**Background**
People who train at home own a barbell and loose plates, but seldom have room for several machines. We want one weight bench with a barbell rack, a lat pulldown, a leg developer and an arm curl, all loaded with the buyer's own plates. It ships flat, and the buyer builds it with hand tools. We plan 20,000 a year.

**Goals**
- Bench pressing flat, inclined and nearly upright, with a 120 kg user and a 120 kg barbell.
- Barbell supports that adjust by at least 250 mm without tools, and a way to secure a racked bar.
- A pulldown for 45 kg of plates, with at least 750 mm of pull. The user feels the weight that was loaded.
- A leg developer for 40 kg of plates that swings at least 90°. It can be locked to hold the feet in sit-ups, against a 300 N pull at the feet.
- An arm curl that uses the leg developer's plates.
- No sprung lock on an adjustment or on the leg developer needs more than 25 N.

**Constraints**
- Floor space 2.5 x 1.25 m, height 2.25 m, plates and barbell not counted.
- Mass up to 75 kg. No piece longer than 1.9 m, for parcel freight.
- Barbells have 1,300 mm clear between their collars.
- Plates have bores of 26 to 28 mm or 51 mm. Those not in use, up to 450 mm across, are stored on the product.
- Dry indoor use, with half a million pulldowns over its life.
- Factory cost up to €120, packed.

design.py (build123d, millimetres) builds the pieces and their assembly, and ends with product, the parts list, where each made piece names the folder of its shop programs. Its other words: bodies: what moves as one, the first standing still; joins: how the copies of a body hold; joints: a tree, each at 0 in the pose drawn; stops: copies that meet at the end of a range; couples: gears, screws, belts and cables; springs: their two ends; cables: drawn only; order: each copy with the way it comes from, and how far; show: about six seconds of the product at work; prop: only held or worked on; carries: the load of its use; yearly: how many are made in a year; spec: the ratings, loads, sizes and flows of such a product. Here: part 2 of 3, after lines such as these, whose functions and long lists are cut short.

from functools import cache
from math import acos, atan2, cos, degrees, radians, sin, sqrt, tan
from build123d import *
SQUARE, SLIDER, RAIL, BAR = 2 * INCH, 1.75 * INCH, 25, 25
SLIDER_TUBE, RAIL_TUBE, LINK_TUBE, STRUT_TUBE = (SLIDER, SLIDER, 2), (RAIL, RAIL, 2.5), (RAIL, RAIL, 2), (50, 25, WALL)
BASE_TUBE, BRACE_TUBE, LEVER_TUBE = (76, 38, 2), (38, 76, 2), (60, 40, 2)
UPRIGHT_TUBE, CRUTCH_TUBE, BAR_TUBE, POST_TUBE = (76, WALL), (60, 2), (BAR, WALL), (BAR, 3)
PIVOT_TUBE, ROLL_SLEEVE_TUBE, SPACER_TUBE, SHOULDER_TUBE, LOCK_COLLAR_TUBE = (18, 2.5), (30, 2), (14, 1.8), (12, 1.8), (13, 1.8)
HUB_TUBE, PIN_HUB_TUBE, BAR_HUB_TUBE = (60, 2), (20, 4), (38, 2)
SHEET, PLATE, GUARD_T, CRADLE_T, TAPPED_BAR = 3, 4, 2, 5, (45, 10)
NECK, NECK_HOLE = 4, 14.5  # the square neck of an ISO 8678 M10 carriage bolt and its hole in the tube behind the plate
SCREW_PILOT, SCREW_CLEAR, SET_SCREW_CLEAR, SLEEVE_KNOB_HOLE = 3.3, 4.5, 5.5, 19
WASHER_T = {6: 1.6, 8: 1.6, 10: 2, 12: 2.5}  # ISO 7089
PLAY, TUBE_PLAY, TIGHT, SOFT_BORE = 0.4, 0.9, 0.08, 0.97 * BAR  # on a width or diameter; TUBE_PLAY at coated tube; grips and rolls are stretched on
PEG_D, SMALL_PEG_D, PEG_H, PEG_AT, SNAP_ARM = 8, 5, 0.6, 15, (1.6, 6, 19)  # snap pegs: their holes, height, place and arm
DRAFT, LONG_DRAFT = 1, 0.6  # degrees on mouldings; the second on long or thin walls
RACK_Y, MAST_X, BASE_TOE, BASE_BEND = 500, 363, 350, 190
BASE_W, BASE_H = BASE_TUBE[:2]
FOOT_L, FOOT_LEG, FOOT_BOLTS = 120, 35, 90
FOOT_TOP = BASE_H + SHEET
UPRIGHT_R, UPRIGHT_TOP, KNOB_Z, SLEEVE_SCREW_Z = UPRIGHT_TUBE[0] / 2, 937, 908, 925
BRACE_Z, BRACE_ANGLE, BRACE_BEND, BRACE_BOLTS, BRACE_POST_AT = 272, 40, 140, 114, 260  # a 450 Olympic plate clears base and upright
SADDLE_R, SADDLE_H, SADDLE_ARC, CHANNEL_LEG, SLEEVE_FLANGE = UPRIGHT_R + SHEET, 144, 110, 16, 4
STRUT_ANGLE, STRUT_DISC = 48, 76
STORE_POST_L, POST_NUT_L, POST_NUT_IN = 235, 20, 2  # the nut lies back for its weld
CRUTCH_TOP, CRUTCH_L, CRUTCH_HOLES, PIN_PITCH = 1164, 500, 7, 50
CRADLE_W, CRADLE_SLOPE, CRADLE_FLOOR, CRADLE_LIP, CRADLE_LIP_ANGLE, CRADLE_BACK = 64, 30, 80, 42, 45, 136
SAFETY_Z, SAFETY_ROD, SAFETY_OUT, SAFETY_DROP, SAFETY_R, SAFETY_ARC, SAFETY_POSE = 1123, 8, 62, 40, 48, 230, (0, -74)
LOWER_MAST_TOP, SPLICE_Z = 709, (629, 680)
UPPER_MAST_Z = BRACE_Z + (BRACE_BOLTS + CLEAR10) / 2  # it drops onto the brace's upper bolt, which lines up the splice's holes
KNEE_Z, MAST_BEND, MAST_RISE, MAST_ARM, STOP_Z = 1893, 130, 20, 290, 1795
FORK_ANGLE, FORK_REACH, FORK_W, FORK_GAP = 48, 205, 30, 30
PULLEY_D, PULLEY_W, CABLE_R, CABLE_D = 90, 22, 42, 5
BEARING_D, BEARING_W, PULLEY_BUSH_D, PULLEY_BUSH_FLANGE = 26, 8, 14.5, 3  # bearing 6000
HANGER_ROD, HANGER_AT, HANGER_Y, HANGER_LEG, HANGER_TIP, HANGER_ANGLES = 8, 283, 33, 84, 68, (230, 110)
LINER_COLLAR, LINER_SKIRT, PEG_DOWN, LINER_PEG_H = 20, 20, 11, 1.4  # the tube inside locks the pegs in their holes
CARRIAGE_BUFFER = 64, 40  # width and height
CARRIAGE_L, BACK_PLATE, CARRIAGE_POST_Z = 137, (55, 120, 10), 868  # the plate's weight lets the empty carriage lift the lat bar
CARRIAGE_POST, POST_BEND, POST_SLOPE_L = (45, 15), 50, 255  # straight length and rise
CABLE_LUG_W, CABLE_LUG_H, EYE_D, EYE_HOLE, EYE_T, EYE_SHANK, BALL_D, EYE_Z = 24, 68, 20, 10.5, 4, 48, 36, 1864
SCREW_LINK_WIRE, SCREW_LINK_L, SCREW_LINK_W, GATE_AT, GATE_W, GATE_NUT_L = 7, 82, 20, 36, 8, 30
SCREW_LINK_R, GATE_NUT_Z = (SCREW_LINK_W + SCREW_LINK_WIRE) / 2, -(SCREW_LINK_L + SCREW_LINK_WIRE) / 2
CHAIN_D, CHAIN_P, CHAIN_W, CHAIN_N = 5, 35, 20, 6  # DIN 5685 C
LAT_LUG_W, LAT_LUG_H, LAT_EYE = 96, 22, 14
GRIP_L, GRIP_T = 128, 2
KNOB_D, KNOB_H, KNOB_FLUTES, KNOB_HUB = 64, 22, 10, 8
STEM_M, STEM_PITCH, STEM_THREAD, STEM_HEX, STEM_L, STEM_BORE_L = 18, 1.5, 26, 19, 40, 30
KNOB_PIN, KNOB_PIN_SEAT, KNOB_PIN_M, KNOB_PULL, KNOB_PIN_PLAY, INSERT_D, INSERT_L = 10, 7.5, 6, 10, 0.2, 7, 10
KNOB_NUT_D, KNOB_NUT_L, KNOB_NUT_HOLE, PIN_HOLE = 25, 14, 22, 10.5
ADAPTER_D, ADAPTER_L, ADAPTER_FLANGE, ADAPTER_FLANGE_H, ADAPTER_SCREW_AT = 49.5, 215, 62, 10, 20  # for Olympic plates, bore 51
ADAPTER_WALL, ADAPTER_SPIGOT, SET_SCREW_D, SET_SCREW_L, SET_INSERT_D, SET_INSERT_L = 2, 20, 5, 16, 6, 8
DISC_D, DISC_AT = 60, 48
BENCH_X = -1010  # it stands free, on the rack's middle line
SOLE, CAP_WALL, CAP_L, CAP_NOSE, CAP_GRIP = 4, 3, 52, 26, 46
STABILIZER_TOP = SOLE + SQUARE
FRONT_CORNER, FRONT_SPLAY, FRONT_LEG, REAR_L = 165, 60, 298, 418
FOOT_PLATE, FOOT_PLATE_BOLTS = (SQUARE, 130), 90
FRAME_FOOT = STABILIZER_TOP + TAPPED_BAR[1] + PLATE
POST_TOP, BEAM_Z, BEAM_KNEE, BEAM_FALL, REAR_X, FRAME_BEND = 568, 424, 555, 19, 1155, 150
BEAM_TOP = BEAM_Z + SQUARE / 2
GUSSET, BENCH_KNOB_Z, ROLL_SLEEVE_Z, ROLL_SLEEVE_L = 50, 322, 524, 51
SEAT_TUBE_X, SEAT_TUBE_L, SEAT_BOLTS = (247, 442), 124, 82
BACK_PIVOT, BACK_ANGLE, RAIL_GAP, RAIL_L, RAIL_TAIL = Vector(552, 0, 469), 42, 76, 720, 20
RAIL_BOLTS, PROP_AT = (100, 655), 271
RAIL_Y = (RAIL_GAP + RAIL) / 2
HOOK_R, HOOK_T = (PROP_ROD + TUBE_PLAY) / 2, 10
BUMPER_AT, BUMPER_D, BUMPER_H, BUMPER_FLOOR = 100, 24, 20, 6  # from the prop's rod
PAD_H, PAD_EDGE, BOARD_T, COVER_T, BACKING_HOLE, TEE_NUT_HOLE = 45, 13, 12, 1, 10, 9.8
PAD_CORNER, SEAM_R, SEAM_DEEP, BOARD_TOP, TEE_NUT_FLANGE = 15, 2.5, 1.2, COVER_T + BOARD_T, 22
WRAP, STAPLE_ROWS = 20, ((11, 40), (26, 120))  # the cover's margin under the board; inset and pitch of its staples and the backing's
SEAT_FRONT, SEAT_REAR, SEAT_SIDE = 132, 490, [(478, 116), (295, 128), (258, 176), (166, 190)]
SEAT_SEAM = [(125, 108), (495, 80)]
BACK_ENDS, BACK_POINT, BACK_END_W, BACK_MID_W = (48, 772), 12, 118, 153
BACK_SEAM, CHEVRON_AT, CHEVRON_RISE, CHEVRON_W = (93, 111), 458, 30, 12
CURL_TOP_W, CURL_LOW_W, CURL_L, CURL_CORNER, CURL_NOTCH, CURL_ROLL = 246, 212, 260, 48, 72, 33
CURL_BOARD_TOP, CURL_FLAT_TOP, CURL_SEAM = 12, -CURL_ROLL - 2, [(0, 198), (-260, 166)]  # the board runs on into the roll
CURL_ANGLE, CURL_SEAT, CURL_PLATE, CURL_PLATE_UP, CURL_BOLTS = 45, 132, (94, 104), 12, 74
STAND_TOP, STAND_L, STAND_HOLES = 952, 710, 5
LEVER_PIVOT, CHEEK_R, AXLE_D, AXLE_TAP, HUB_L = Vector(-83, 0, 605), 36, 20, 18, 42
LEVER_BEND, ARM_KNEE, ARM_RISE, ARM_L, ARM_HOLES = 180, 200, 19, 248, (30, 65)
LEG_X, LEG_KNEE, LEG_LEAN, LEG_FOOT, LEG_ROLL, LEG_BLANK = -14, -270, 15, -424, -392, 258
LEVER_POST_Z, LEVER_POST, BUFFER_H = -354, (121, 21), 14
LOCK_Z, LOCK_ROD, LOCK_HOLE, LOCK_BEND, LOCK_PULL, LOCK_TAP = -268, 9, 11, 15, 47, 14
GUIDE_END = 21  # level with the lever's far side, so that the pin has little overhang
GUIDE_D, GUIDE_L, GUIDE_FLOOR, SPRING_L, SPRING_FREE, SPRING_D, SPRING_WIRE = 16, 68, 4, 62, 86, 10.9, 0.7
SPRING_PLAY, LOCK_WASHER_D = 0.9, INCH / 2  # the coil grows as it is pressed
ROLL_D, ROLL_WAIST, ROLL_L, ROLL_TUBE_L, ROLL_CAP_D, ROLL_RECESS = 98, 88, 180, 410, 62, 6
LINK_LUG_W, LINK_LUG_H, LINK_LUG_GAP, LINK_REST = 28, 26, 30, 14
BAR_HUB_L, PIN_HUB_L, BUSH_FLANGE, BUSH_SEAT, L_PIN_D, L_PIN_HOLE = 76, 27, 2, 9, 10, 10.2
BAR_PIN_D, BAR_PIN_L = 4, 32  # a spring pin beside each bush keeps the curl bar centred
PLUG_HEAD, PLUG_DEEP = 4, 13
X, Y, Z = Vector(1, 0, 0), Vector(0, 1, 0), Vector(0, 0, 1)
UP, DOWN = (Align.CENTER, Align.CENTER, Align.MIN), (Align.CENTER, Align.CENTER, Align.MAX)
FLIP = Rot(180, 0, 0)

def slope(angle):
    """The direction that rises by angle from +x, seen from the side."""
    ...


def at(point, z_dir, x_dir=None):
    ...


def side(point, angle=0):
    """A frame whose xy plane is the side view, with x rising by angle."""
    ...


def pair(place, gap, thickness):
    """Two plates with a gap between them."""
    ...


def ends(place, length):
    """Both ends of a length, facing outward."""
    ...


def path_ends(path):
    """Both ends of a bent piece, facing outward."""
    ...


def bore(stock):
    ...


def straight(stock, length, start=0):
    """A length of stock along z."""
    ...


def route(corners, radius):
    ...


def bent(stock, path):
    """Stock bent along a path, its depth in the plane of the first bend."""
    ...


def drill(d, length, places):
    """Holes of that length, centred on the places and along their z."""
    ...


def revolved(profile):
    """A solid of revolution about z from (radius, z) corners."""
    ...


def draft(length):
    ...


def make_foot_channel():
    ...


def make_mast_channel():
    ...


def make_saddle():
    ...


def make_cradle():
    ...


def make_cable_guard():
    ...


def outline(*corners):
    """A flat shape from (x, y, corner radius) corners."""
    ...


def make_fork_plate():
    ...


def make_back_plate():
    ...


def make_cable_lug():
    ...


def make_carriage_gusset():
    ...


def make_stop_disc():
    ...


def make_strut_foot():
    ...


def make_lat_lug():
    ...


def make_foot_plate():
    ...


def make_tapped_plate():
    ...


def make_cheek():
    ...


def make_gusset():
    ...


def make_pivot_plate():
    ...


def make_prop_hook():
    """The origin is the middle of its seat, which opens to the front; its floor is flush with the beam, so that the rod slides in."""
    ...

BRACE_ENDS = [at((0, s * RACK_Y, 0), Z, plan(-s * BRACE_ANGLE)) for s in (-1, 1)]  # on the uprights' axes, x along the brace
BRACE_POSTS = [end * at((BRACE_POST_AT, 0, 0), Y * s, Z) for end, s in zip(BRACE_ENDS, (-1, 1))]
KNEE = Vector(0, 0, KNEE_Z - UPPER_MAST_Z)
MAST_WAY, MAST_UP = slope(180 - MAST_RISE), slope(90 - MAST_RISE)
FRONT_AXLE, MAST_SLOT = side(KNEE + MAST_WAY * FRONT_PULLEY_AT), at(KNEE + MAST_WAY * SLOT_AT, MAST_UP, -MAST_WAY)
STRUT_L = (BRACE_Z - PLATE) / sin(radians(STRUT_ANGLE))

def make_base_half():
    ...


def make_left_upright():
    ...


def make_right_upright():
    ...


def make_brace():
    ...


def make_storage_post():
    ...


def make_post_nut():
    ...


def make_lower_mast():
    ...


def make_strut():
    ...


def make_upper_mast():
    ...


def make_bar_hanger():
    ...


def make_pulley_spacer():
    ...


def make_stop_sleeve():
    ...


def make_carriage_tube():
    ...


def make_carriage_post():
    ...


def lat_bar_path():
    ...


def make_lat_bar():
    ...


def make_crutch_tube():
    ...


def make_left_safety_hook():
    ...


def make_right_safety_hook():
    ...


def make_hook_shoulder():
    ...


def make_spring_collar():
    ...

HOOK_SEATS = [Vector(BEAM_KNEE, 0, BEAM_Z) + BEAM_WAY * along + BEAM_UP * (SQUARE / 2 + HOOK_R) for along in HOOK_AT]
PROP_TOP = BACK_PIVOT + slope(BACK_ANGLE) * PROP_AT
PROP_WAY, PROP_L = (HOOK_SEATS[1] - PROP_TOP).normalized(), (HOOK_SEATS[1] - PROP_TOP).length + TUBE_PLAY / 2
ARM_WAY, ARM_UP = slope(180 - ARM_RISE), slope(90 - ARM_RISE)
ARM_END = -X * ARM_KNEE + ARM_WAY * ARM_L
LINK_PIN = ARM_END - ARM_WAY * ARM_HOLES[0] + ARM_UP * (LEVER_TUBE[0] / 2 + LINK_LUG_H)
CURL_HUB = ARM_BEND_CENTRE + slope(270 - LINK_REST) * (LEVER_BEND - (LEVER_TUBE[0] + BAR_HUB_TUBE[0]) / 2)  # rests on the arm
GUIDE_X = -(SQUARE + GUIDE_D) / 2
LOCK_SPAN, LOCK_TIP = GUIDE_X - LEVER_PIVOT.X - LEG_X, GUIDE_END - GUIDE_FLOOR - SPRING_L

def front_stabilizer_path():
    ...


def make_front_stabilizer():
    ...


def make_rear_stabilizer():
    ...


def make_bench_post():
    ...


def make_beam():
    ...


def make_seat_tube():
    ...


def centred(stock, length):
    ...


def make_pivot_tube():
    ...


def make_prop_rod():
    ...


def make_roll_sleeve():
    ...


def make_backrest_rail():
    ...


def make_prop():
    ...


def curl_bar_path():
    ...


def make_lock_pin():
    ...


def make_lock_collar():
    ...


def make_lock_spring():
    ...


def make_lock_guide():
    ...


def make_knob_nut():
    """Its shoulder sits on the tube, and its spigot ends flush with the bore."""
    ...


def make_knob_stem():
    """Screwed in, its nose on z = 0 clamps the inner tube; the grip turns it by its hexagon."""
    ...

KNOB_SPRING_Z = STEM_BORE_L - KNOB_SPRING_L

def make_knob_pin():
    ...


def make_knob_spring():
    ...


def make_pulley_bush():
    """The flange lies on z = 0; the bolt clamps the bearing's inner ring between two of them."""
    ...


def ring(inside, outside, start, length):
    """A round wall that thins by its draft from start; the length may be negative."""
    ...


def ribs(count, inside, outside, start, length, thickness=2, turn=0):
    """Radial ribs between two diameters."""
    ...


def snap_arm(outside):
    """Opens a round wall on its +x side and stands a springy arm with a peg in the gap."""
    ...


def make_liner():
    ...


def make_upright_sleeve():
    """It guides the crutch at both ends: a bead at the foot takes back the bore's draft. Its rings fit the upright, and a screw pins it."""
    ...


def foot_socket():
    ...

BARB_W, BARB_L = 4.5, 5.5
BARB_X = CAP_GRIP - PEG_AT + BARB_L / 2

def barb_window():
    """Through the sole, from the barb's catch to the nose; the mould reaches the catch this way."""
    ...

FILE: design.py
def make_foot_cap():
    """The mouth lies at x = 0 and the sole on z = 0."""
    wide, high, long = SQUARE + 2 * CAP_WALL + 2, STABILIZER_TOP + CAP_WALL, CAP_L + CAP_NOSE
    with BuildPart() as cap:
        for z, length, width in ((0, long, wide), (high, CAP_L, wide - 2 * draft(high))):
            with BuildSketch(Plane.XY.offset(z)):
                Rectangle(length, width, align=(Align.MIN, Align.CENTER))
        loft()
        fillet(cap.edges().filter_by(lambda edge: edge.center().X > 1 and edge.center().Z > 1), 3)
        with BuildSketch():
            add(outline((0, -wide / 2 - 2.5, 0), (long + 3, -wide / 2 - 2.5, 3), (long + 3, wide / 2 + 2.5, 3), (0, wide / 2 + 2.5, 0)))
        extrude(amount=SOLE, taper=DRAFT)
        add(foot_socket(), mode=Mode.SUBTRACT)
        with BuildSketch(Plane.XZ):  # the barb snaps into the tube's underside
            add(outline((BARB_X - BARB_L, SOLE - 0.5, 0), (BARB_X + 0.1, SOLE - 0.5, 0), (BARB_X + 0.1, SOLE + PEG_H, 0), (BARB_X - 2, SOLE + PEG_H, 0)))
        extrude(amount=BARB_W / 2, both=True)
        add(barb_window(), mode=Mode.SUBTRACT)
    return cap.part


def make_roll_cap():
    r, stem = ROLL_CAP_D / 2, bore(BAR_TUBE)
    with BuildPart() as cap:
        add(revolved([(0, 0), (r - 6, 0), (r - 2.8, -3), (r - 2.6, -5), (r, -5), (r - 0.2, -1.8), (r - 5, 2.5), (0, 2.5)]))
        add(ring(stem - 4, stem, 0, -SNAP_ARM[2]))
        snap_arm(stem)
        with Locations((r, 0, 0)):
            Box(r / 2, SMALL_PEG_D + 2, 6, align=DOWN, mode=Mode.SUBTRACT)  # pry slot under the rim
    return cap.part


def make_pulley():
    """Moulded over its bearing; the two are replaced as one spare."""
    r, w, seat, half = PULLEY_D / 2, PULLEY_W / 2, BEARING_D / 2, BEARING_W / 2
    root = CABLE_R - CABLE_D / 2
    face = [(seat, half), (seat - 1.5, half), (seat - 1.3, 7), (16.2, 7), (16.4, 2), (root - 4, 2), (root - 3.5, 4.5), (r - 2, w), (r, w), (r, w - 3), (root + 1.5, 2.8), (root, 1)]
    with BuildPart() as pulley:
        add(revolved([*face, *[(x, -z) for x, z in reversed(face)]]))
        for way in (-1, 1):
            add(ring(52, 56, 2 * way, 3 * way))
    return pulley.part


def make_knob_grip():
    """Its hub stands on z = 0 and slides on the stem's hexagon; the boss takes the pin's insert."""
    top, r, boss = KNOB_HUB + KNOB_H, KNOB_D / 2, STEM_L - STEM_THREAD
    skin = top - 3
    with BuildPart() as grip:
        add(revolved([(0, top), (r - 3, top), (r - 0.5, top - 2.5), (r, KNOB_HUB), (r - 4.6, KNOB_HUB), (r - 5, skin - 1), (r - 6, skin), (0, skin)]))
        with Locations((0, 0, KNOB_HUB)), PolarLocations(r + 3.4, KNOB_FLUTES):
            Cone(6, 6.5, KNOB_H, align=UP, mode=Mode.SUBTRACT)
        with BuildSketch(Plane.XY.offset(skin)):  # underside
            Circle(STEM_HEX / 2 + 4.5)
            RegularPolygon((STEM_HEX + PLAY / 4) / 2, 6, major_radius=False, mode=Mode.SUBTRACT)
        extrude(amount=-skin, taper=DRAFT)
        add(revolved([(INSERT_D / 2 - 0.5, skin), (INSERT_D - 0.3, skin), (INSERT_D - 0.6, boss), (INSERT_D / 2, boss), (INSERT_D / 2 - 0.1, boss + INSERT_L)]))
        add(ribs(KNOB_FLUTES // 2, STEM_HEX + 6, KNOB_D - 7, skin, -12, 1.6, 180 / KNOB_FLUTES))
    return grip.part


def adapter_bore():
    # From the mouth to the tip: socket, plain length and ribbed length
    corners = [(ADAPTER_D / 2 - ADAPTER_WALL, ADAPTER_FLANGE_H)]
    for length in (ADAPTER_SPIGOT + 2, 149, 26):
        corners.append((corners[-1][0] - draft(length), corners[-1][1] + length))
    return [*corners, (corners[-1][0] - 3, ADAPTER_L - 3.5), (0, ADAPTER_L - 3)]


def make_adapter():
    """Its mouth slips over the flange's spigot, where the set screw pins it; short ribs in the tip centre it on the post."""
    r = ADAPTER_D / 2
    outside = [(0, ADAPTER_L), (r - 6, ADAPTER_L - 0.5), (r - 2, ADAPTER_L - 2.5), (r, ADAPTER_L - 7), (r, ADAPTER_FLANGE_H)]
    with BuildPart() as sleeve:
        add(revolved([*adapter_bore(), *outside]))
        add(ribs(6, BAR + TUBE_PLAY, ADAPTER_D - 5, ADAPTER_L - 2.5, -29, 2.6))
        drill(SET_SCREW_CLEAR, 20, [at((r, 0, ADAPTER_SCREW_AT), X)])
    return sleeve.part


SET_INSERT = at((ADAPTER_D / 2 - ADAPTER_WALL - 0.5, 0, ADAPTER_SCREW_AT), X)


def make_adapter_flange():
    """The set screw runs in a brass insert; the adapter's wall covers the insert's rim and keeps it from backing out."""
    inside, spigot, face = BAR + TUBE_PLAY, ADAPTER_D - 2 * ADAPTER_WALL - PLAY / 2, ADAPTER_FLANGE_H
    with BuildPart() as flange:
        add(ring(inside, ADAPTER_FLANGE, face - 3, 3))
        add(ring(ADAPTER_FLANGE - 6, ADAPTER_FLANGE, face - 3, 3 - face))
        add(ring(inside, inside + 6, face - 3, 3 - face))
        add(ring(inside, inside + 7, face, ADAPTER_SPIGOT))  # spigot
        add(ring(spigot - 6, spigot, face, ADAPTER_SPIGOT))
        add(ribs(6, inside + 4, spigot - 4, face, ADAPTER_SPIGOT, turn=30))
        with BuildSketch(Plane.XY.offset(face)):  # the insert's boss bridges the two rings and is cored from below
            with Locations(((inside + spigot) / 4, 0)):
                Rectangle(6, 2 * SET_INSERT_D)
        extrude(amount=ADAPTER_SCREW_AT + SET_INSERT_D - face, taper=DRAFT)
        with BuildSketch(Plane.XY.offset(face - 3)):
            with Locations(((inside + spigot) / 4, 0)):
                Rectangle(3.4, SET_INSERT_D)
        extrude(amount=ADAPTER_SCREW_AT - SET_INSERT_D - face + 3, taper=DRAFT, mode=Mode.SUBTRACT)
        drill(SET_INSERT_D, ADAPTER_D / 2, [SET_INSERT])
    return flange.part


def make_foam_roll():
    r, half, recess = ROLL_D / 2, ROLL_L / 2, ROLL_CAP_D / 2 + 1
    with BuildPart() as roll:
        with BuildSketch(Plane.XZ):
            with BuildLine():
                ThreePointArc((r, 12 - half), (ROLL_WAIST / 2, 0), (r, half - 12))
                for s in (-1, 1):
                    TangentArc((r, s * (half - 12)), (r - 11, s * half), tangent=(0, s))
                Polyline((r - 11, half), (recess, half), (recess, half - ROLL_RECESS), (SOFT_BORE / 2, half - ROLL_RECESS), (SOFT_BORE / 2, -half), (r - 11, -half))
            make_face()
        revolve()
        Torus(ROLL_WAIST / 2 + SEAM_R - SEAM_DEEP, SEAM_R, mode=Mode.SUBTRACT)  # the seam round its waist
    return roll.part


def make_grip():
    """The bar's end lies on z = 0."""
    with BuildPart() as grip:
        with Locations((0, 0, -GRIP_L)):
            Cylinder(BAR / 2 + GRIP_T, GRIP_L + 2 * GRIP_T, align=UP)
        fillet(grip.edges().sort_by(Axis.Z)[-1], 5)
        Cylinder(SOFT_BORE / 2, GRIP_L, align=DOWN, mode=Mode.SUBTRACT)
    return grip.part


def make_bumper():
    r = BUMPER_D / 2
    return revolved([(SCREW_CLEAR / 2, 0), (r, 0), (r - 1, BUMPER_H - 1), (r - 2, BUMPER_H), (5, BUMPER_H), (4.8, BUMPER_FLOOR), (SCREW_CLEAR / 2, BUMPER_FLOOR)])


def make_lever_buffer():
    """Plugs the lever post's rear end, which lies on z = 0, and lands on the bench post."""
    r, stem = BAR / 2, bore(POST_TUBE) / 2 + 0.3
    return revolved([(0, BUFFER_H), (r - 2, BUFFER_H), (r - 0.3, BUFFER_H - 2), (r, 0), (stem, 0), (stem, 2 - PLUG_DEEP), (stem - 1, -PLUG_DEEP),
                     (stem - 4, -PLUG_DEEP), (stem - 4.5, 0), (0, 0)])  # its hollow stem

def make_carriage_buffer():
    """Stretched onto the upper mast, it rests on the lower one's rim."""
    (width, height), inside = CARRIAGE_BUFFER, SLIDER + SOFT_BORE - BAR
    with BuildPart() as buffer:
        with BuildSketch():
            RectangleRounded(width, width, 8)
            RectangleRounded(inside, inside, 3, mode=Mode.SUBTRACT)
        extrude(amount=height)
    return buffer.part


# ---- Pads: z = 0 is the underside of the cloth


def mirrored(half):
    return [*[(x, -y, *rest) for x, y, *rest in reversed(half)], *half]


def seat_shape():
    with BuildSketch() as shape:
        with BuildLine():
            front = SEAT_SIDE[-1]
            Polyline(*[(x, -y) for x, y in reversed(SEAT_SIDE)], (SEAT_REAR, 0), *SEAT_SIDE)
            ThreePointArc(front, (SEAT_FRONT, 0), (front[0], -front[1]))
        make_face()
        fillet(shape.vertices(), PAD_CORNER)
    return shape.sketch


def back_shape():
    low, high = BACK_ENDS
    with BuildSketch() as shape:
        with BuildLine():
            for s in (-1, 1):
                ThreePointArc((low, s * BACK_END_W), ((low + high) / 2, s * BACK_MID_W), (high, s * BACK_END_W))
            for end, point in ((low, low - BACK_POINT), (high, high + BACK_POINT)):
                Polyline((end, -BACK_END_W), (point, 0), (end, BACK_END_W))
        make_face()
        fillet(shape.vertices(), PAD_CORNER)
    return shape.sketch


def curl_shape(top=0):
    """The edge at top disappears in the roll."""
    wide = CURL_TOP_W + (CURL_TOP_W - CURL_LOW_W) * top / CURL_L
    with BuildSketch() as shape:
        add(outline(*mirrored([(top, wide, 0), (-CURL_L, CURL_LOW_W, CURL_CORNER)])))
        with Locations((-CURL_L, 0)):
            Circle(CURL_NOTCH, mode=Mode.SUBTRACT)
        fillet(shape.vertices().sort_by_distance((-CURL_L, 0, 0))[:2], PAD_CORNER)
    return shape.sketch


def inset(shape, by):
    with BuildSketch() as smaller:
        add(shape)
        if by:
            offset(amount=-by)
    return smaller.sketch


def seam_lines(*lines):
    """Straight seams through two points, or curved ones through three."""
    points = [[(x, y, PAD_H + SEAM_R - SEAM_DEEP) for x, y in line] for line in lines]
    return [Edge.make_line(*p) if len(p) == 2 else Edge.make_three_point_arc(*p) for p in points]


def cushion(shape, seams, under):
    """The upholstered form, or what lies so far under its surface."""
    with BuildPart() as pad:
        with BuildSketch(Plane.XY.offset(under)):
            add(inset(shape, under))
        extrude(amount=PAD_H - 2 * under)
        fillet(pad.faces().sort_by(Axis.Z)[-1].edges().filter_by(lambda edge: abs(edge.center().X) > 2), PAD_EDGE - under)
        for seam in seams:
            with BuildSketch(Plane(seam @ 0, z_dir=seam % 0)):
                Circle(SEAM_R + under)
            sweep(path=seam, mode=Mode.SUBTRACT)
    return pad.part


@cache
def seat_form(under):
    return cushion(seat_shape(), seam_lines(*[[(x, s * y) for x, y in SEAT_SEAM] for s in (-1, 1)]), under)


@cache
def back_form(under):
    (low, high), (end, mid) = BACK_ENDS, BACK_SEAM
    sides = [[(low - 10, s * end), ((low + high) / 2, s * mid), (high + 10, s * end)] for s in (-1, 1)]
    chevron = [[(x, s * (mid - 6)), (x + CHEVRON_RISE, s * 2)] for x in (CHEVRON_AT, CHEVRON_AT + CHEVRON_W) for s in (-1, 1)]
    return cushion(back_shape(), seam_lines(*sides, *chevron), under)

@cache
def curl_form(under):
    with BuildPart() as roll:
        with Locations(side((0, 0, BOARD_TOP))):
            Cylinder(CURL_ROLL - under, 2 * (CURL_TOP_W + 2 - under))
        fillet(roll.edges().filter_by(GeomType.CIRCLE), PAD_EDGE - under)
        with Locations(*[side((0, s * CURL_SEAM[0][1], BOARD_TOP)) for s in (-1, 1)]):  # the seams run on round the roll
            Torus(CURL_ROLL + SEAM_R - SEAM_DEEP, SEAM_R + under, mode=Mode.SUBTRACT)
    with BuildPart() as pad:
        add(cushion(curl_shape(), seam_lines(*[[(x, s * y) for x, y in CURL_SEAM] for s in (-1, 1)]), under))
        add(roll.part)
    return pad.part


SEAT_NUTS = [(x, s * SEAT_BOLTS / 2) for x in SEAT_TUBE_X for s in (-1, 1)]
BACK_NUTS = [(x, s * RAIL_Y) for x in RAIL_BOLTS for s in (-1, 1)]
CURL_NUTS = [(-CURL_SEAT, s * CURL_BOLTS / 2) for s in (-1, 1)]


def panel(shape, nuts, hole, start, thickness):
    with BuildPart() as sheet:
        with BuildSketch(Plane.XY.offset(start)):
            add(shape)
            with Locations(*nuts):
                Circle(hole / 2, mode=Mode.SUBTRACT)
        extrude(amount=thickness)
    return sheet.part


def board(shape, nuts):
    return panel(inset(shape, COVER_T), nuts, TEE_NUT_HOLE, COVER_T, BOARD_T)


def backing(shape, nuts):
    return panel(inset(shape, WRAP), nuts, BACKING_HOLE, 0, COVER_T)  # it meets the cover's margin and would lap over it


def foam(form, shape, nuts):
    with BuildPart() as block:
        add(form)
        with BuildSketch(Plane.XY.offset(COVER_T)):
            add(inset(shape, -COVER_T))
        extrude(amount=BOARD_T, mode=Mode.SUBTRACT)
        drill(TEE_NUT_FLANGE + 2, 4, [Pos(x, y, BOARD_TOP) for x, y in nuts])
    return block.part


def cover(form, shape):
    """Pulled round the board's edge and stapled to its underside."""
    with BuildPart() as skin:
        add(form(0))
        add(form(COVER_T), mode=Mode.SUBTRACT)
        with BuildSketch():
            add(inset(shape, WRAP))
        extrude(amount=COVER_T, mode=Mode.SUBTRACT)
    return skin.part


def make_seat_board():
    return board(seat_shape(), SEAT_NUTS)


def make_seat_foam():
    return foam(seat_form(COVER_T), seat_shape(), SEAT_NUTS)


def make_seat_cover():
    return cover(seat_form, seat_shape())


def make_seat_backing():
    return backing(seat_shape(), SEAT_NUTS)


def make_backrest_board():
    return board(back_shape(), BACK_NUTS)


def make_backrest_foam():
    return foam(cushion(back_shape(), [], COVER_T), back_shape(), BACK_NUTS)  # the cover's seams press into it


def make_backrest_cover():
    return cover(back_form, back_shape())


def make_backrest_backing():
    return backing(back_shape(), BACK_NUTS)


def make_curl_board():
    return board(curl_shape(CURL_BOARD_TOP), CURL_NUTS)


def make_curl_foam():
    return foam(curl_form(COVER_T), outline(*mirrored([(CURL_BOARD_TOP - 2 * COVER_T, CURL_L, 0), (-CURL_L, CURL_L, 0)])), CURL_NUTS)  # the roll wraps the board's edge


def make_curl_cover():
    return cover(curl_form, curl_shape(CURL_FLAT_TOP))


def make_curl_backing():
    return backing(curl_shape(CURL_FLAT_TOP), CURL_NUTS)


# ---- Bought parts


def button_screw(d, length):
    """ISO 7380."""
    r, high = 0.875 * d, 0.55 * d
    with BuildPart() as screw:
        with BuildSketch(Plane.XZ):
            with BuildLine():
                Polyline((0.4 * d, high), (0, high), (0, -length), (d / 2 - 0.6, -length), (d / 2, 0.6 - length), (d / 2, 0), (r, 0), (r, 0.08 * d))
                RadiusArc((r, 0.08 * d), (0.4 * d, high), -0.9 * d)
            make_face()
        revolve()
        with BuildSketch(Plane.XY.offset(high)):
            RegularPolygon(0.31 * d, 6, major_radius=False)
        extrude(amount=-0.32 * d, mode=Mode.SUBTRACT)
    return screw.part


def pan_screw(d, length):
    r, high = d, 0.75 * d
    with BuildPart() as screw:
        add(revolved([(0, -length), (d / 2 - 0.6, -length), (d / 2, 0.6 - length), (d / 2, 0), (r, 0), (r, high / 2), (0.6 * r, high), (0, high)]))
        with Locations(Pos(0, 0, high), Pos(0, 0, high) * Rot(0, 0, 90)):
            Box(d, d / 5, high, mode=Mode.SUBTRACT)
    return screw.part


def make_set_screw():
    with BuildPart() as screw:
        Cylinder(SET_SCREW_D / 2, SET_SCREW_L, align=DOWN)
        with BuildSketch():
            RegularPolygon(SET_SCREW_D / 4, 6, major_radius=False)
        extrude(amount=-3.5, mode=Mode.SUBTRACT)
    return screw.part


def carriage_bolt(length):
    """ISO 8678 M10."""
    with BuildPart() as bolt:
        with BuildSketch(Plane.XZ):
            with BuildLine():
                Polyline((0, 5), (0, -length), (4.1, -length), (5, 0.9 - length), (5, 0), (12, 0))
                TangentArc((0, 5), (12, 0), tangent=(1, 0))
            make_face()
        revolve()
        with BuildSketch():
            RectangleRounded(10, 10, 1.5)
        extrude(amount=-NECK)
    return bolt.part


def washer(d):
    inside, outside = {6: (6.4, LOCK_WASHER_D), 8: (8.4, 16), 10: (10.5, 20), 12: (13, 24)}[d]
    return straight((outside, (outside - inside) / 2), WASHER_T[d])


def locknut(d):
    """ISO 10511."""
    flats, body, high = {8: (13, 6.8, 9.2), 10: (16, 8.4, 11.4), 12: (18, 10.8, 14.4)}[d]
    with BuildPart() as nut:
        with BuildSketch():
            RegularPolygon(flats / 2, 6, major_radius=False)
        extrude(amount=body)
        with Locations((0, 0, body)):
            Cone(0.47 * flats, 0.4 * flats, high - body, align=UP)
        Hole(d / 2)
    return nut.part


def make_tee_nut():
    with BuildPart() as nut:  # without its prongs
        Cylinder(TEE_NUT_FLANGE / 2, 1.5, align=UP)
        Cylinder(TEE_NUT_HOLE / 2, 9.5, align=DOWN)
        Hole(8 / 2)
    return nut.part


def make_weld_nut():
    """DIN 929 M10."""
    with BuildPart() as nut:
        with BuildSketch():
            RegularPolygon(17 / 2, 6, major_radius=False)
        extrude(amount=8)
        Hole(10 / 2)
    return nut.part


def make_staple():
    """Type 80/10."""
    crown, leg, wire = 12.8, 10, 0.65
    with BuildPart() as staple:
        with Locations((0, 0, wire)):
            Box(crown, 0.95, leg, align=DOWN)
        Box(crown - 2 * wire, 1, leg, align=DOWN, mode=Mode.SUBTRACT)
    return staple.part


def tube_plug(stock):
    """The tube's end lies on z = 0."""
    # Its fins are larger than the bore and fold back; they are drawn as they sit
    def slab(under, z, height, mode=Mode.ADD):
        with BuildSketch(Plane.XY.offset(z)) as shape:
            if len(stock) == 2:
                Circle(stock[0] / 2 - under)
            else:
                RectangleRounded(stock[0] - 2 * under, stock[1] - 2 * under, max(2 * stock[2] - under, 0.5))
        extrude(shape.sketch, amount=height, mode=mode)

    wall = stock[-1]
    with BuildPart() as plug:
        slab(0, 0, PLUG_HEAD)
        fillet(plug.faces().sort_by(Axis.Z)[-1].edges(), 1.6)
        slab(wall + 1.2, -PLUG_DEEP, PLUG_DEEP)
        for rib in (1, 2, 3):
            slab(wall - TIGHT / 2, -4 * rib, 1)
        slab(wall + 2.8, -PLUG_DEEP, PLUG_DEEP, Mode.SUBTRACT)
    return plug.part


def make_pin_bush():
    """Flanged plain bush 10 x 12 x 10, pressed into an H7 bore; its own bore is then E10."""
    inside, seat = (L_PIN_D + 0.08) / 2, bore(PIN_HUB_TUBE) / 2
    return revolved([(inside, 1), (9, 1), (9, 0), (seat, 0), (seat, -8.2), (seat - 0.45, -9), (inside, -9)])


def make_bar_pin():
    """ISO 8752."""
    with BuildPart() as pin:
        add(centred((BAR_PIN_D, 0.8), BAR_PIN_L))
        chamfer(pin.edges().filter_by(GeomType.CIRCLE).group_by(SortBy.RADIUS)[-1], 0.4)
        with Locations((0, BAR_PIN_D / 2, 0)):
            Box(0.4, BAR_PIN_D, BAR_PIN_L, mode=Mode.SUBTRACT)
    return pin.part


def make_l_pin():
    """The first lug's outer face lies on z = 0."""
    grip = LINK_LUG_GAP + 2 * SHEET
    with BuildPart() as pin:
        add(bent((L_PIN_D,), route([(0, 0, -grip - 10), (0, 0, 11), (38, 0, 11)], 10)))
        with Locations((L_PIN_D / 2 - 1.3, 0, -grip - 2)):
            Sphere(2)  # sprung ball
    return pin.part


def make_cable_eye():
    with BuildPart() as eye:
        with Locations(side((0, 0, 0))):
            Cylinder(EYE_D / 2, EYE_T)
        add(revolved([(0, 8), (1.9, 8), (1.9, 13), (4.5, 19), (4.5, EYE_SHANK), (0, EYE_SHANK)]))
        drill(EYE_HOLE, EYE_D, [side((0, 0, 0))])
    return eye.part


def make_cable_ball():
    with BuildPart() as ball:
        Sphere(BALL_D / 2)
        Hole((CABLE_D + PLAY) / 2)
        Cylinder(4.5, BALL_D, align=DOWN, mode=Mode.SUBTRACT)
    return ball.part


def oval(wire, length, width):
    """A closed link of these inside sizes, in the xz plane; the middle of its top wire is the origin."""
    r, long = (width + wire) / 2, length + wire
    with BuildPart() as link:
        with BuildLine(Plane.XZ):
            Line((-r, -long + r), (-r, -r))
            ThreePointArc((-r, -r), (0, 0), (r, -r))
            Line((r, -r), (r, -long + r))
            ThreePointArc((r, -long + r), (0, -long), (-r, -long + r))
        with BuildSketch(Plane.XY.offset(-long + r)):
            with Locations((-r, 0)):
                Circle(wire / 2)
        sweep()
    return link.part


def make_screw_link():
    with BuildPart() as link:
        add(oval(SCREW_LINK_WIRE, SCREW_LINK_L, SCREW_LINK_W))
        drill(2 * SCREW_LINK_WIRE, GATE_W, [Pos(SCREW_LINK_R, 0, -GATE_AT)])
    return link.part


def make_link_nut():
    with BuildPart() as nut:
        with BuildSketch(Plane(origin=(SCREW_LINK_R, 0, GATE_NUT_Z))):
            RegularPolygon(SCREW_LINK_WIRE, 6)
            Circle(SCREW_LINK_WIRE / 2, mode=Mode.SUBTRACT)
        extrude(amount=GATE_NUT_L / 2, both=True)
    return nut.part


def make_chain():
    link = oval(CHAIN_D, CHAIN_P, CHAIN_W - 2 * CHAIN_D).solid()
    return Part([Pos(0, 0, CHAIN_D / 2 - i * (CHAIN_P - 0.02)) * Rot(0, 0, 90 * (i % 2)) * link for i in range(CHAIN_N)])


# ---- Where the pieces lie: the rack

BASES = [Pos(0, 0, BASE_H / 2), Pos(0, 0, BASE_H / 2) * FLIP]
UPRIGHTS = [Pos(0, s * RACK_Y, 0) for s in (-1, 1)]
FEET = [*[place * Pos(0, 0, BASE_H) * Rot(0, 0, 90 * s) for place, s in zip(UPRIGHTS, (-1, 1))], Pos(MAST_X, 0, BASE_H)]
BRACE = Pos(0, 0, BRACE_Z)
SADDLES = [BRACE * end * Rot(0, 0, turn) for turn in (0, 180) for end in BRACE_ENDS]  # the last two are the clamp plates
CHANNELS = [at((MAST_X + s * SQUARE / 2, 0, BRACE_Z), X * s, Y) for s in (-1, 1)]
STRUT_TOE = Vector(MAST_X + SQUARE / 2 + SHEET + STRUT_L * cos(radians(STRUT_ANGLE)), 0, PLATE)
STORE_POSTS = [BRACE * post * Pos(0, 0, -bore(BRACE_TUBE) / 2) for post in BRACE_POSTS]
CRUTCHES = [place * Pos(0, 0, CRUTCH_TOP) for place in UPRIGHTS]
CRADLE = at(slope(90 + CRADLE_SLOPE) * CRADLE_T / 2, slope(90 + CRADLE_SLOPE), slope(CRADLE_SLOPE))
SAFETY_HOOKS = [place * Pos(0, 0, SAFETY_Z) * Rot(0, -pose, 0) for place, pose in zip(UPRIGHTS, SAFETY_POSE)]

MAST = Pos(MAST_X, 0, UPPER_MAST_Z)
BEND_CENTRE = Vector(MAST_X - MAST_BEND, 0, KNEE_Z - MAST_BEND * tan(radians(45 - MAST_RISE / 2)))
PULLEYS = [MAST * FRONT_AXLE, side(BEND_CENTRE + slope(FORK_ANGLE) * FORK_REACH, FORK_ANGLE)]
BEARINGS = [pulley * Pos(0, 0, -BEARING_W / 2) for pulley in PULLEYS]
FRONT_FALL, REAR_FALL = PULLEYS[0].position - X * CABLE_R, PULLEYS[1].position + X * CABLE_R
CARRIAGE = Pos(MAST_X, 0, LOWER_MAST_TOP + CARRIAGE_BUFFER[1] + LINER_COLLAR)
POST_ROOT = Vector(MAST_X + SQUARE / 2 + BACK_PLATE[2], 0, CARRIAGE_POST_Z)
ANCHOR = Vector(REAR_FALL.X, 0, CARRIAGE_POST_Z + CABLE_LUG_H)
EYE = Vector(FRONT_FALL.X, 0, EYE_Z)
TOP_LINK = EYE - Z * ((EYE_HOLE - SCREW_LINK_WIRE) / 2 - 0.2)
CHAIN = TOP_LINK - Z * (SCREW_LINK_L + SCREW_LINK_WIRE / 2 - 0.02)
LOW_LINK = CHAIN - Z * (CHAIN_N * (CHAIN_P - 0.02) - SCREW_LINK_WIRE / 2)
LAT_LUG = LOW_LINK - Z * (SCREW_LINK_L + (SCREW_LINK_WIRE + LAT_EYE) / 2 + LAT_LUG_H - 0.2)
LAT_BAR = Pos(LAT_LUG - Z * BAR / 2)  # the chain hangs plumb
SCREW_LINKS = [Pos(TOP_LINK) * Rot(0, 0, 90), Pos(LOW_LINK - Z * (SCREW_LINK_L + SCREW_LINK_WIRE)) * FLIP]

# ---- The bench

BENCH = Pos(BENCH_X, 0, 0)
STABILIZERS = [BENCH * Pos(x, 0, SOLE + SQUARE / 2) for x in (0, REAR_X)]
BACK = BENCH * Pos(BACK_PIVOT) * Rot(0, -BACK_ANGLE, 0)
PROP = BENCH * at(PROP_TOP, PROP_WAY, Y.cross(PROP_WAY))
BUMPER = PROP * at((RAIL / 2, 0, PROP_L - BUMPER_AT), X)
SEAT_TUBES = [BENCH * side((x, 0, BEAM_TOP + RAIL / 2)) for x in SEAT_TUBE_X]
RAIL_PLUGS = [*[end for s in (-1, 1) for end in ends(BACK * at((RAIL_L / 2 - RAIL_TAIL, s * RAIL_Y, 0), X, Y), RAIL_L)],
              *[end for tube in SEAT_TUBES for end in ends(tube, SEAT_TUBE_L)]]
SEAT_PAD = BENCH * Pos(0, 0, BEAM_TOP + RAIL)
BACK_PAD = BACK * Pos(0, 0, RAIL / 2)
STAND = BENCH * Pos(0, 0, STAND_TOP)
STAND_PLATE = STAND * Rot(0, -CURL_ANGLE, 0)
CURL_PAD = STAND_PLATE * Pos(CURL_SEAT, 0, PLATE)
LEVER = BENCH * Pos(LEVER_PIVOT)
AXLE, PIN, CURL = LEVER * side((0, 0, 0), 180), LEVER * side(LINK_PIN, -ARM_RISE), LEVER * side(CURL_HUB, -90)  # the hubs' peg holes face into the arm, and down
LEVER_POST_AT = LEVER * Pos(-LEVER_PIVOT.X - SQUARE / 2 - BUFFER_H, 0, LEVER_POST_Z) * Rot(0, 0, 180)
LOCK = BENCH * Pos(GUIDE_X, 0, LEVER_PIVOT.Z + LOCK_Z)

ROLL_TUBES = [BENCH * side(((SQUARE + ROLL_SLEEVE_TUBE[0]) / 2, 0, ROLL_SLEEVE_Z), -90), *[LEVER * side(hole, -90) for hole in (ARM_END - ARM_WAY * ARM_HOLES[0], (LEG_X, 0, LEG_ROLL))]]
ROLL_GAPS = ROLL_SLEEVE_L, LEVER_TUBE[1], LEVER_TUBE[1]


def on_post(run, rise):
    """The stop disc's place on a bent plate post."""
    return at(X * run + slope(rise) * DISC_AT, slope(rise), Y)


FOOT_CAPS = [Pos(0, 0, -SOLE - SQUARE / 2) * base * at(end.position, Z, end.z_axis.direction) * Pos(-CAP_GRIP, 0, 0)
             for base, tips in zip(STABILIZERS, (path_ends(front_stabilizer_path()), ends(side((0, 0, 0)), REAR_L))) for end in tips]
DISCS = [Pos(POST_ROOT) * on_post(*CARRIAGE_POST) * Rot(0, 0, 180), LEVER_POST_AT * on_post(*LEVER_POST)]
ADAPTERS = [*[post * Pos(0, 0, BRACE_TUBE[0] - BRACE_TUBE[2]) * Rot(0, 0, -80 * s) for post, s in zip(STORE_POSTS, (1, -1))], *[disc * Pos(0, 0, SHEET) for disc in DISCS]]
COLLARS = [adapter * Pos(0, 0, along) * Rot(0, 0, turn) for adapter, along, turn in zip(ADAPTERS, (126, 126, 130, 152), (-70, -30, -55, 75))]
KNOBS = [*[place * at((CRUTCH_TUBE[0] / 2, 0, KNOB_Z), X) for place in UPRIGHTS], BENCH * at((SLIDER / 2, 0, BENCH_KNOB_Z), X)]
KNOB_SEATS = [UPRIGHT_R - CRUTCH_TUBE[0] / 2] * 2 + [(SQUARE - SLIDER) / 2]
KNOB_NUTS = [knob * Pos(0, 0, seat + KNOB_NUT_L) * FLIP for knob, seat in zip(KNOBS, KNOB_SEATS)]
ROUND_PLUGS = [*[post * Pos(0, 0, STORE_POST_L) for post in STORE_POSTS], *[disc * Pos(0, 0, POST_SLOPE_L - DISC_AT) for disc in DISCS]]
GRIPS = [*[LAT_BAR * end for end in path_ends(lat_bar_path())], *[LEVER * Pos(CURL_HUB) * end for end in path_ends(curl_bar_path())]]

ROLLS = [end for tube, gap in zip(ROLL_TUBES, ROLL_GAPS) for end in ends(tube, gap + ROLL_L)]
PADS = {"Seat": (SEAT_PAD, SEAT_NUTS), "Backrest": (BACK_PAD, BACK_NUTS), "Curl": (CURL_PAD, CURL_NUTS)}


def staple_row(shape, back, pitch):
    # Clear of the rails
    row = inset(shape, back).wire()
    count = round(row.length / pitch)
    spots = [(i + 0.5) / count for i in range(count)]
    return [at(row @ u, -Z, row % u) for u in spots if abs(abs((row @ u).Y) - RAIL_Y) > RAIL]


STAPLES = {pad: [PADS[pad][0] * place for row in STAPLE_ROWS for place in staple_row(shape, *row)]
           for pad, shape in zip(PADS, (seat_shape(), back_shape(), curl_shape(CURL_FLAT_TOP)))}


def bolted(bolt, size, seats, grip=None, under_head=True):
    """A bolt at each seat; through a grip it takes a washer and a locknut."""
    stack, lift = [], Pos(0, 0, WASHER_T[size])
    for seat in seats:
        stack += [(f"Washer M{size}", seat), (bolt, seat * lift)] if under_head else [(bolt, seat)]
        if grip:
            far = seat * Pos(0, 0, -grip) * FLIP
            stack += [(f"Washer M{size}", far), (f"Locknut M{size}", far * lift)]
    return stack


FOOT_W, MAST_GRIP, RAILS_W, BUSHED_W = BASE_W + TUBE_PLAY + 2 * SHEET, SQUARE + 2 * SHEET, RAIL_GAP + 2 * RAIL, SLIDER + 2 * PULLEY_BUSH_FLANGE
FIXINGS = {
    "feet": bolted("Carriage bolt M10x100", 10, [foot * at((FOOT_W / 2, s * FOOT_BOLTS / 2, -BASE_H / 2), X, Y) for foot in FEET for s in (-1, 1)], FOOT_W, False),
    "saddles": bolted("Carriage bolt M10x100", 10, [plate * at((SADDLE_R, 0, s * BRACE_BOLTS / 2), X, Y) for plate in SADDLES[2:] for s in (-1, 1)], 2 * SADDLE_R, False),
    "strut": [*bolted("Carriage bolt M10x75", 10, [CHANNELS[0] * Pos(0, -BRACE_BOLTS / 2, SHEET)], MAST_GRIP, False),
              *bolted("Screw M10x70", 10, [CHANNELS[0] * Pos(0, BRACE_BOLTS / 2, SHEET)])],
    "posts": bolted("Screw M10x20", 10, [post * Pos(0, 0, -BRACE_TUBE[2]) * FLIP for post in STORE_POSTS]),
    "splice": bolted("Screw M10x70", 10, [at((MAST_X + SQUARE / 2, 0, z), X) for z in SPLICE_Z], SQUARE),
    "front pulley": bolted("Screw M10x70", 10, ends(PULLEYS[0], BUSHED_W)[1:], BUSHED_W),
    "rear pulley": bolted("Screw M10x55", 10, ends(PULLEYS[1], FORK_GAP + 2 * SHEET)[:1], FORK_GAP + 2 * SHEET),
    "shim": [("Washer M10", PULLEYS[1] * Pos(0, 0, -FORK_GAP / 2))],
    "stop": bolted("Screw M8x60", 8, [side((MAST_X, -SLIDER / 2, STOP_Z))], SLIDER),
    "anchor": bolted("Screw M10x25", 10, [at(ANCHOR + X * (EYE_T / 2 + PLATE), X)], EYE_T + PLATE),
    "sleeves": [("Sleeve screw", place * side((0, -UPRIGHT_R, SLEEVE_SCREW_Z))) for place in UPRIGHTS],
    **{name: [(piece, hook * at(Y * hand * (CRUTCH_TUBE[0] / 2 + lift), Y * hand)) for piece, lift in (("Washer M8", 0), ("Locknut M8", WASHER_T[8]))]
       for name, hook, hand in zip(("left hook", "right hook"), SAFETY_HOOKS, (1, -1))},
    "stabilizers": bolted("Screw M10x20", 10, [BENCH * Pos(x, s * FOOT_PLATE_BOLTS / 2, FRAME_FOOT) for x in (0, REAR_X) for s in (-1, 1)]),
    "back pivot": bolted("Screw M12x150", 12, [BACK * side((0, RAILS_W / 2, 0)) * FLIP], RAILS_W),
    "prop pivot": bolted("Screw M12x150", 12, [BACK * side((PROP_AT, RAILS_W / 2, 0)) * FLIP], RAILS_W),
    "bumper": [("Bumper screw", BUMPER * Pos(0, 0, BUMPER_FLOOR))],
    "Seat": bolted("Screw M8x40", 8, [SEAT_PAD * Pos(x, y, -RAIL) * FLIP for x, y in SEAT_NUTS]),
    "Backrest": bolted("Screw M8x40", 8, [BACK_PAD * Pos(x, y, -RAIL) * FLIP for x, y in BACK_NUTS]),
    "Curl": bolted("Screw M8x20", 8, [CURL_PAD * Pos(x, y, -PLATE) * FLIP for x, y in CURL_NUTS]),
    **{f"{pad} staples": [("Staple", place) for place in row] for pad, row in STAPLES.items()},
    "axle": bolted("Screw M10x20", 10, ends(AXLE, SQUARE + 2 * PLATE)),
    "lock": bolted("Screw M6x12", 6, [LOCK * side((0, LOCK_TIP, 0))]),
    **{f"adapter {n}": [("Set screw", adapter * at(((ADAPTER_D - PLAY) / 2, 0, ADAPTER_SCREW_AT), X))] for n, adapter in enumerate(ADAPTERS, 1)},
}


def seats(piece):
    return [place for stack in FIXINGS.values() for name, place in stack if name == piece]


def copies(piece, places):
    return [place * piece for place in places]


if __name__ == "__main__":
    assembly = Compound(children=[
        *copies(make_base_half(), BASES),  # Base half
        *copies(tube_plug(BASE_TUBE), [base * at((-BASE_TOE, -RACK_Y, 0), -X, Y) for base in BASES]),  # Base plug
        *copies(make_foot_channel(), FEET),  # Foot channel
        UPRIGHTS[0] * Pos(0, 0, FOOT_TOP) * make_left_upright(),  # Left upright-1
        UPRIGHTS[1] * Pos(0, 0, FOOT_TOP) * make_right_upright(),  # Right upright-1
        *copies(make_upright_sleeve(), [place * Pos(0, 0, UPRIGHT_TOP) for place in UPRIGHTS]),  # Upright sleeve
        *copies(make_knob_nut(), KNOB_NUTS),  # Knob nut
        *copies(make_knob_stem(), KNOBS),  # Knob stem
        *copies(make_knob_grip(), [knob * Pos(0, 0, STEM_THREAD) for knob in KNOBS]),  # Knob grip
        *copies(make_knob_pin(), KNOBS),  # Knob pin
        *copies(make_knob_spring(), [knob * Pos(0, 0, KNOB_SPRING_Z) for knob in KNOBS]),  # Knob spring
        *copies(straight((INSERT_D, (INSERT_D - KNOB_PIN_M) / 2), INSERT_L, -INSERT_L), [knob * Pos(0, 0, STEM_L) * FLIP for knob in KNOBS]),  # Knob insert
        *copies(make_crutch_tube(), CRUTCHES),  # Crutch tube
        *copies(make_cradle(), [crutch * CRADLE for crutch in CRUTCHES]),  # Cradle
        SAFETY_HOOKS[0] * make_left_safety_hook(),  # Left safety hook-1
        SAFETY_HOOKS[1] * make_right_safety_hook(),  # Right safety hook-1
        *copies(make_hook_shoulder(), [hook * at(Y * s * CRUTCH_TUBE[0] / 2, Y * s) for hook, s in zip(SAFETY_HOOKS, (-1, 1))]),  # Hook shoulder
        BRACE * make_brace(),  # Brace-1
        *copies(make_saddle(), SADDLES),  # Saddle
        *copies(make_mast_channel(), CHANNELS),  # Mast channel
        *copies(make_storage_post(), [adapter * Pos(0, 0, BRACE_TUBE[2] - BRACE_TUBE[0]) for adapter in ADAPTERS[:2]]),  # Storage post
        *copies(make_post_nut(), [post * Pos(0, 0, POST_NUT_IN) for post in STORE_POSTS]),  # Post nut
        Pos(MAST_X, 0, FOOT_TOP) * make_lower_mast(),  # Lower mast-1
        at(STRUT_TOE, slope(180 - STRUT_ANGLE), slope(90 - STRUT_ANGLE)) * make_strut(),  # Strut-1
        Pos(STRUT_TOE.X, 0, 0) * make_strut_foot(),  # Strut foot-1
        CHANNELS[1] * Pos(0, -BRACE_BOLTS / 2, SHEET) * make_weld_nut(),  # Weld nut-1
        MAST * make_upper_mast(),  # Upper mast-1
        MAST * at(KNEE + MAST_WAY * MAST_ARM, MAST_WAY, Y) * tube_plug(SLIDER_TUBE),  # Mast plug-1
        MAST * Pos(KNEE + MAST_WAY * HANGER_AT + MAST_UP * (SLIDER + HANGER_ROD) / 2) * make_bar_hanger(),  # Bar hanger-1
        *copies(make_fork_plate(), pair(PULLEYS[1], FORK_GAP, SHEET)),  # Fork plate
        *copies(make_pulley(), PULLEYS),  # Pulley
        *copies(straight((BEARING_D, 5.15), BEARING_W), BEARINGS),  # Bearing outer ring
        *copies(straight((15.1, 2.55), BEARING_W), BEARINGS),  # Bearing inner ring
        *copies(make_pulley_bush(), ends(PULLEYS[0], SLIDER)),  # Pulley bush
        *copies(make_pulley_spacer(), ends(PULLEYS[1], BEARING_W)),  # Pulley spacer
        PULLEYS[1] * Pos(0, 0, FORK_GAP / 2) * FLIP * make_cable_guard(),  # Cable guard-1
        side((MAST_X, SLIDER / 2, STOP_Z)) * make_stop_sleeve(),  # Stop sleeve-1
        Pos(MAST_X, 0, LOWER_MAST_TOP) * make_carriage_buffer(),  # Carriage buffer-1
        CARRIAGE * make_carriage_tube(),  # Carriage tube-1
        *copies(make_liner(), [CARRIAGE * FLIP, CARRIAGE * Pos(0, 0, CARRIAGE_L), BENCH * Pos(0, 0, POST_TOP)]),  # Liner
        CARRIAGE * at((SQUARE / 2, 0, CARRIAGE_L / 2), X, Y) * make_back_plate(),  # Back plate-1
        Pos(POST_ROOT) * make_carriage_post(),  # Carriage post-1
        side(POST_ROOT + (0, PLATE / 2, -BAR / 2)) * make_carriage_gusset(),  # Carriage gusset-1
        at((ANCHOR.X + EYE_T / 2, 0, CARRIAGE_POST_Z), X, Y) * make_cable_lug(),  # Cable lug-1
        *copies(make_stop_disc(), DISCS),  # Stop disc
        *copies(make_cable_eye(), [Pos(EYE), Pos(ANCHOR) * Rot(0, 0, 90)]),  # Cable eye
        Pos(EYE + Z * EYE_SHANK) * make_cable_ball(),  # Cable ball-1
        *copies(make_screw_link(), SCREW_LINKS),  # Screw link
        *copies(make_link_nut(), SCREW_LINKS),  # Link nut
        Pos(CHAIN) * make_chain(),  # Chain-1
        LAT_BAR * make_lat_bar(),  # Lat bar-1
        at(LAT_LUG - X * PLATE / 2, X, Y) * make_lat_lug(),  # Lat lug-1
        *copies(make_grip(), GRIPS),  # Grip
        *copies(make_adapter_flange(), ADAPTERS),  # Adapter flange
        *copies(straight((SET_INSERT_D, (SET_INSERT_D - SET_SCREW_D) / 2), SET_INSERT_L, -SET_INSERT_L), [adapter * SET_INSERT for adapter in ADAPTERS]),  # Adapter insert
        *copies(make_adapter(), ADAPTERS),  # Adapter
        *copies(make_spring_collar(), COLLARS),  # Spring collar
        *copies(tube_plug(POST_TUBE), ROUND_PLUGS),  # Round plug
        STABILIZERS[0] * make_front_stabilizer(),  # Front stabilizer-1
        STABILIZERS[1] * make_rear_stabilizer(),  # Rear stabilizer-1
        *copies(make_tapped_plate(), [place * Pos(0, 0, (SQUARE + TAPPED_BAR[1]) / 2) for place in STABILIZERS]),  # Tapped plate
        *copies(make_foot_cap(), FOOT_CAPS),  # Foot cap
        *copies(make_foot_plate(), [place * Pos(0, 0, SQUARE / 2 + TAPPED_BAR[1]) for place in STABILIZERS]),  # Foot plate
        BENCH * Pos(0, 0, FRAME_FOOT) * make_bench_post(),  # Bench post-1
        BENCH * make_beam(),  # Beam-1
        BENCH * side((SQUARE / 2, PLATE / 2, BEAM_Z - SQUARE / 2)) * make_gusset(),  # Gusset-1
        *copies(make_cheek(), pair(LEVER * side((0, 0, 0)), SQUARE, PLATE)),  # Cheek

        *copies(make_seat_tube(), SEAT_TUBES),  # Seat tube
        *copies(make_pivot_plate(), pair(BENCH * side(BACK_PIVOT), SQUARE, PLATE)),  # Pivot plate
        *copies(make_pivot_tube(), [BENCH * side(BACK_PIVOT), PROP * side((0, 0, 0))]),  # Pivot tube
        PROP * side((0, 0, PROP_L)) * make_prop_rod(),  # Prop rod-1
        *copies(make_prop_hook(), [plate for seat in HOOK_SEATS for plate in pair(BENCH * side(seat, -BEAM_FALL), SQUARE, HOOK_T)]),  # Prop hook
        ROLL_TUBES[0] * make_roll_sleeve(),  # Roll sleeve-1
        LOCK * side((0, GUIDE_END, 0)) * make_lock_guide(),  # Lock guide-1
        LOCK * make_lock_pin(),  # Lock pin-1
        LOCK * side((0, GUIDE_END + SHEET, 0)) * make_lock_collar(),  # Lock collar-1
        LOCK * side((0, LOCK_TIP + SPRING_L, 0)) * make_lock_spring(),  # Lock spring-1
        *copies(make_backrest_rail(), [BACK * at((0, s * RAIL_Y, 0), X, -Z) for s in (-1, 1)]),  # Backrest rail

        *copies(tube_plug(RAIL_TUBE), RAIL_PLUGS),  # Rail plug
        PROP * make_prop(),  # Prop-1
        BUMPER * make_bumper(),  # Bumper-1
        SEAT_PAD * make_seat_board(),  # Seat board-1
        SEAT_PAD * make_seat_foam(),  # Seat foam-1
        SEAT_PAD * make_seat_cover(),  # Seat cover-1
        SEAT_PAD * make_seat_backing(),  # Seat backing-1
        BACK_PAD * make_backrest_board(),  # Backrest board-1
        BACK_PAD * make_backrest_foam(),  # Backrest foam-1
        BACK_PAD * make_backrest_cover(),  # Backrest cover-1
        BACK_PAD * make_backrest_backing(),  # Backrest backing-1
        CURL_PAD * make_curl_board(),  # Curl board-1
        CURL_PAD * make_curl_foam(),  # Curl foam-1
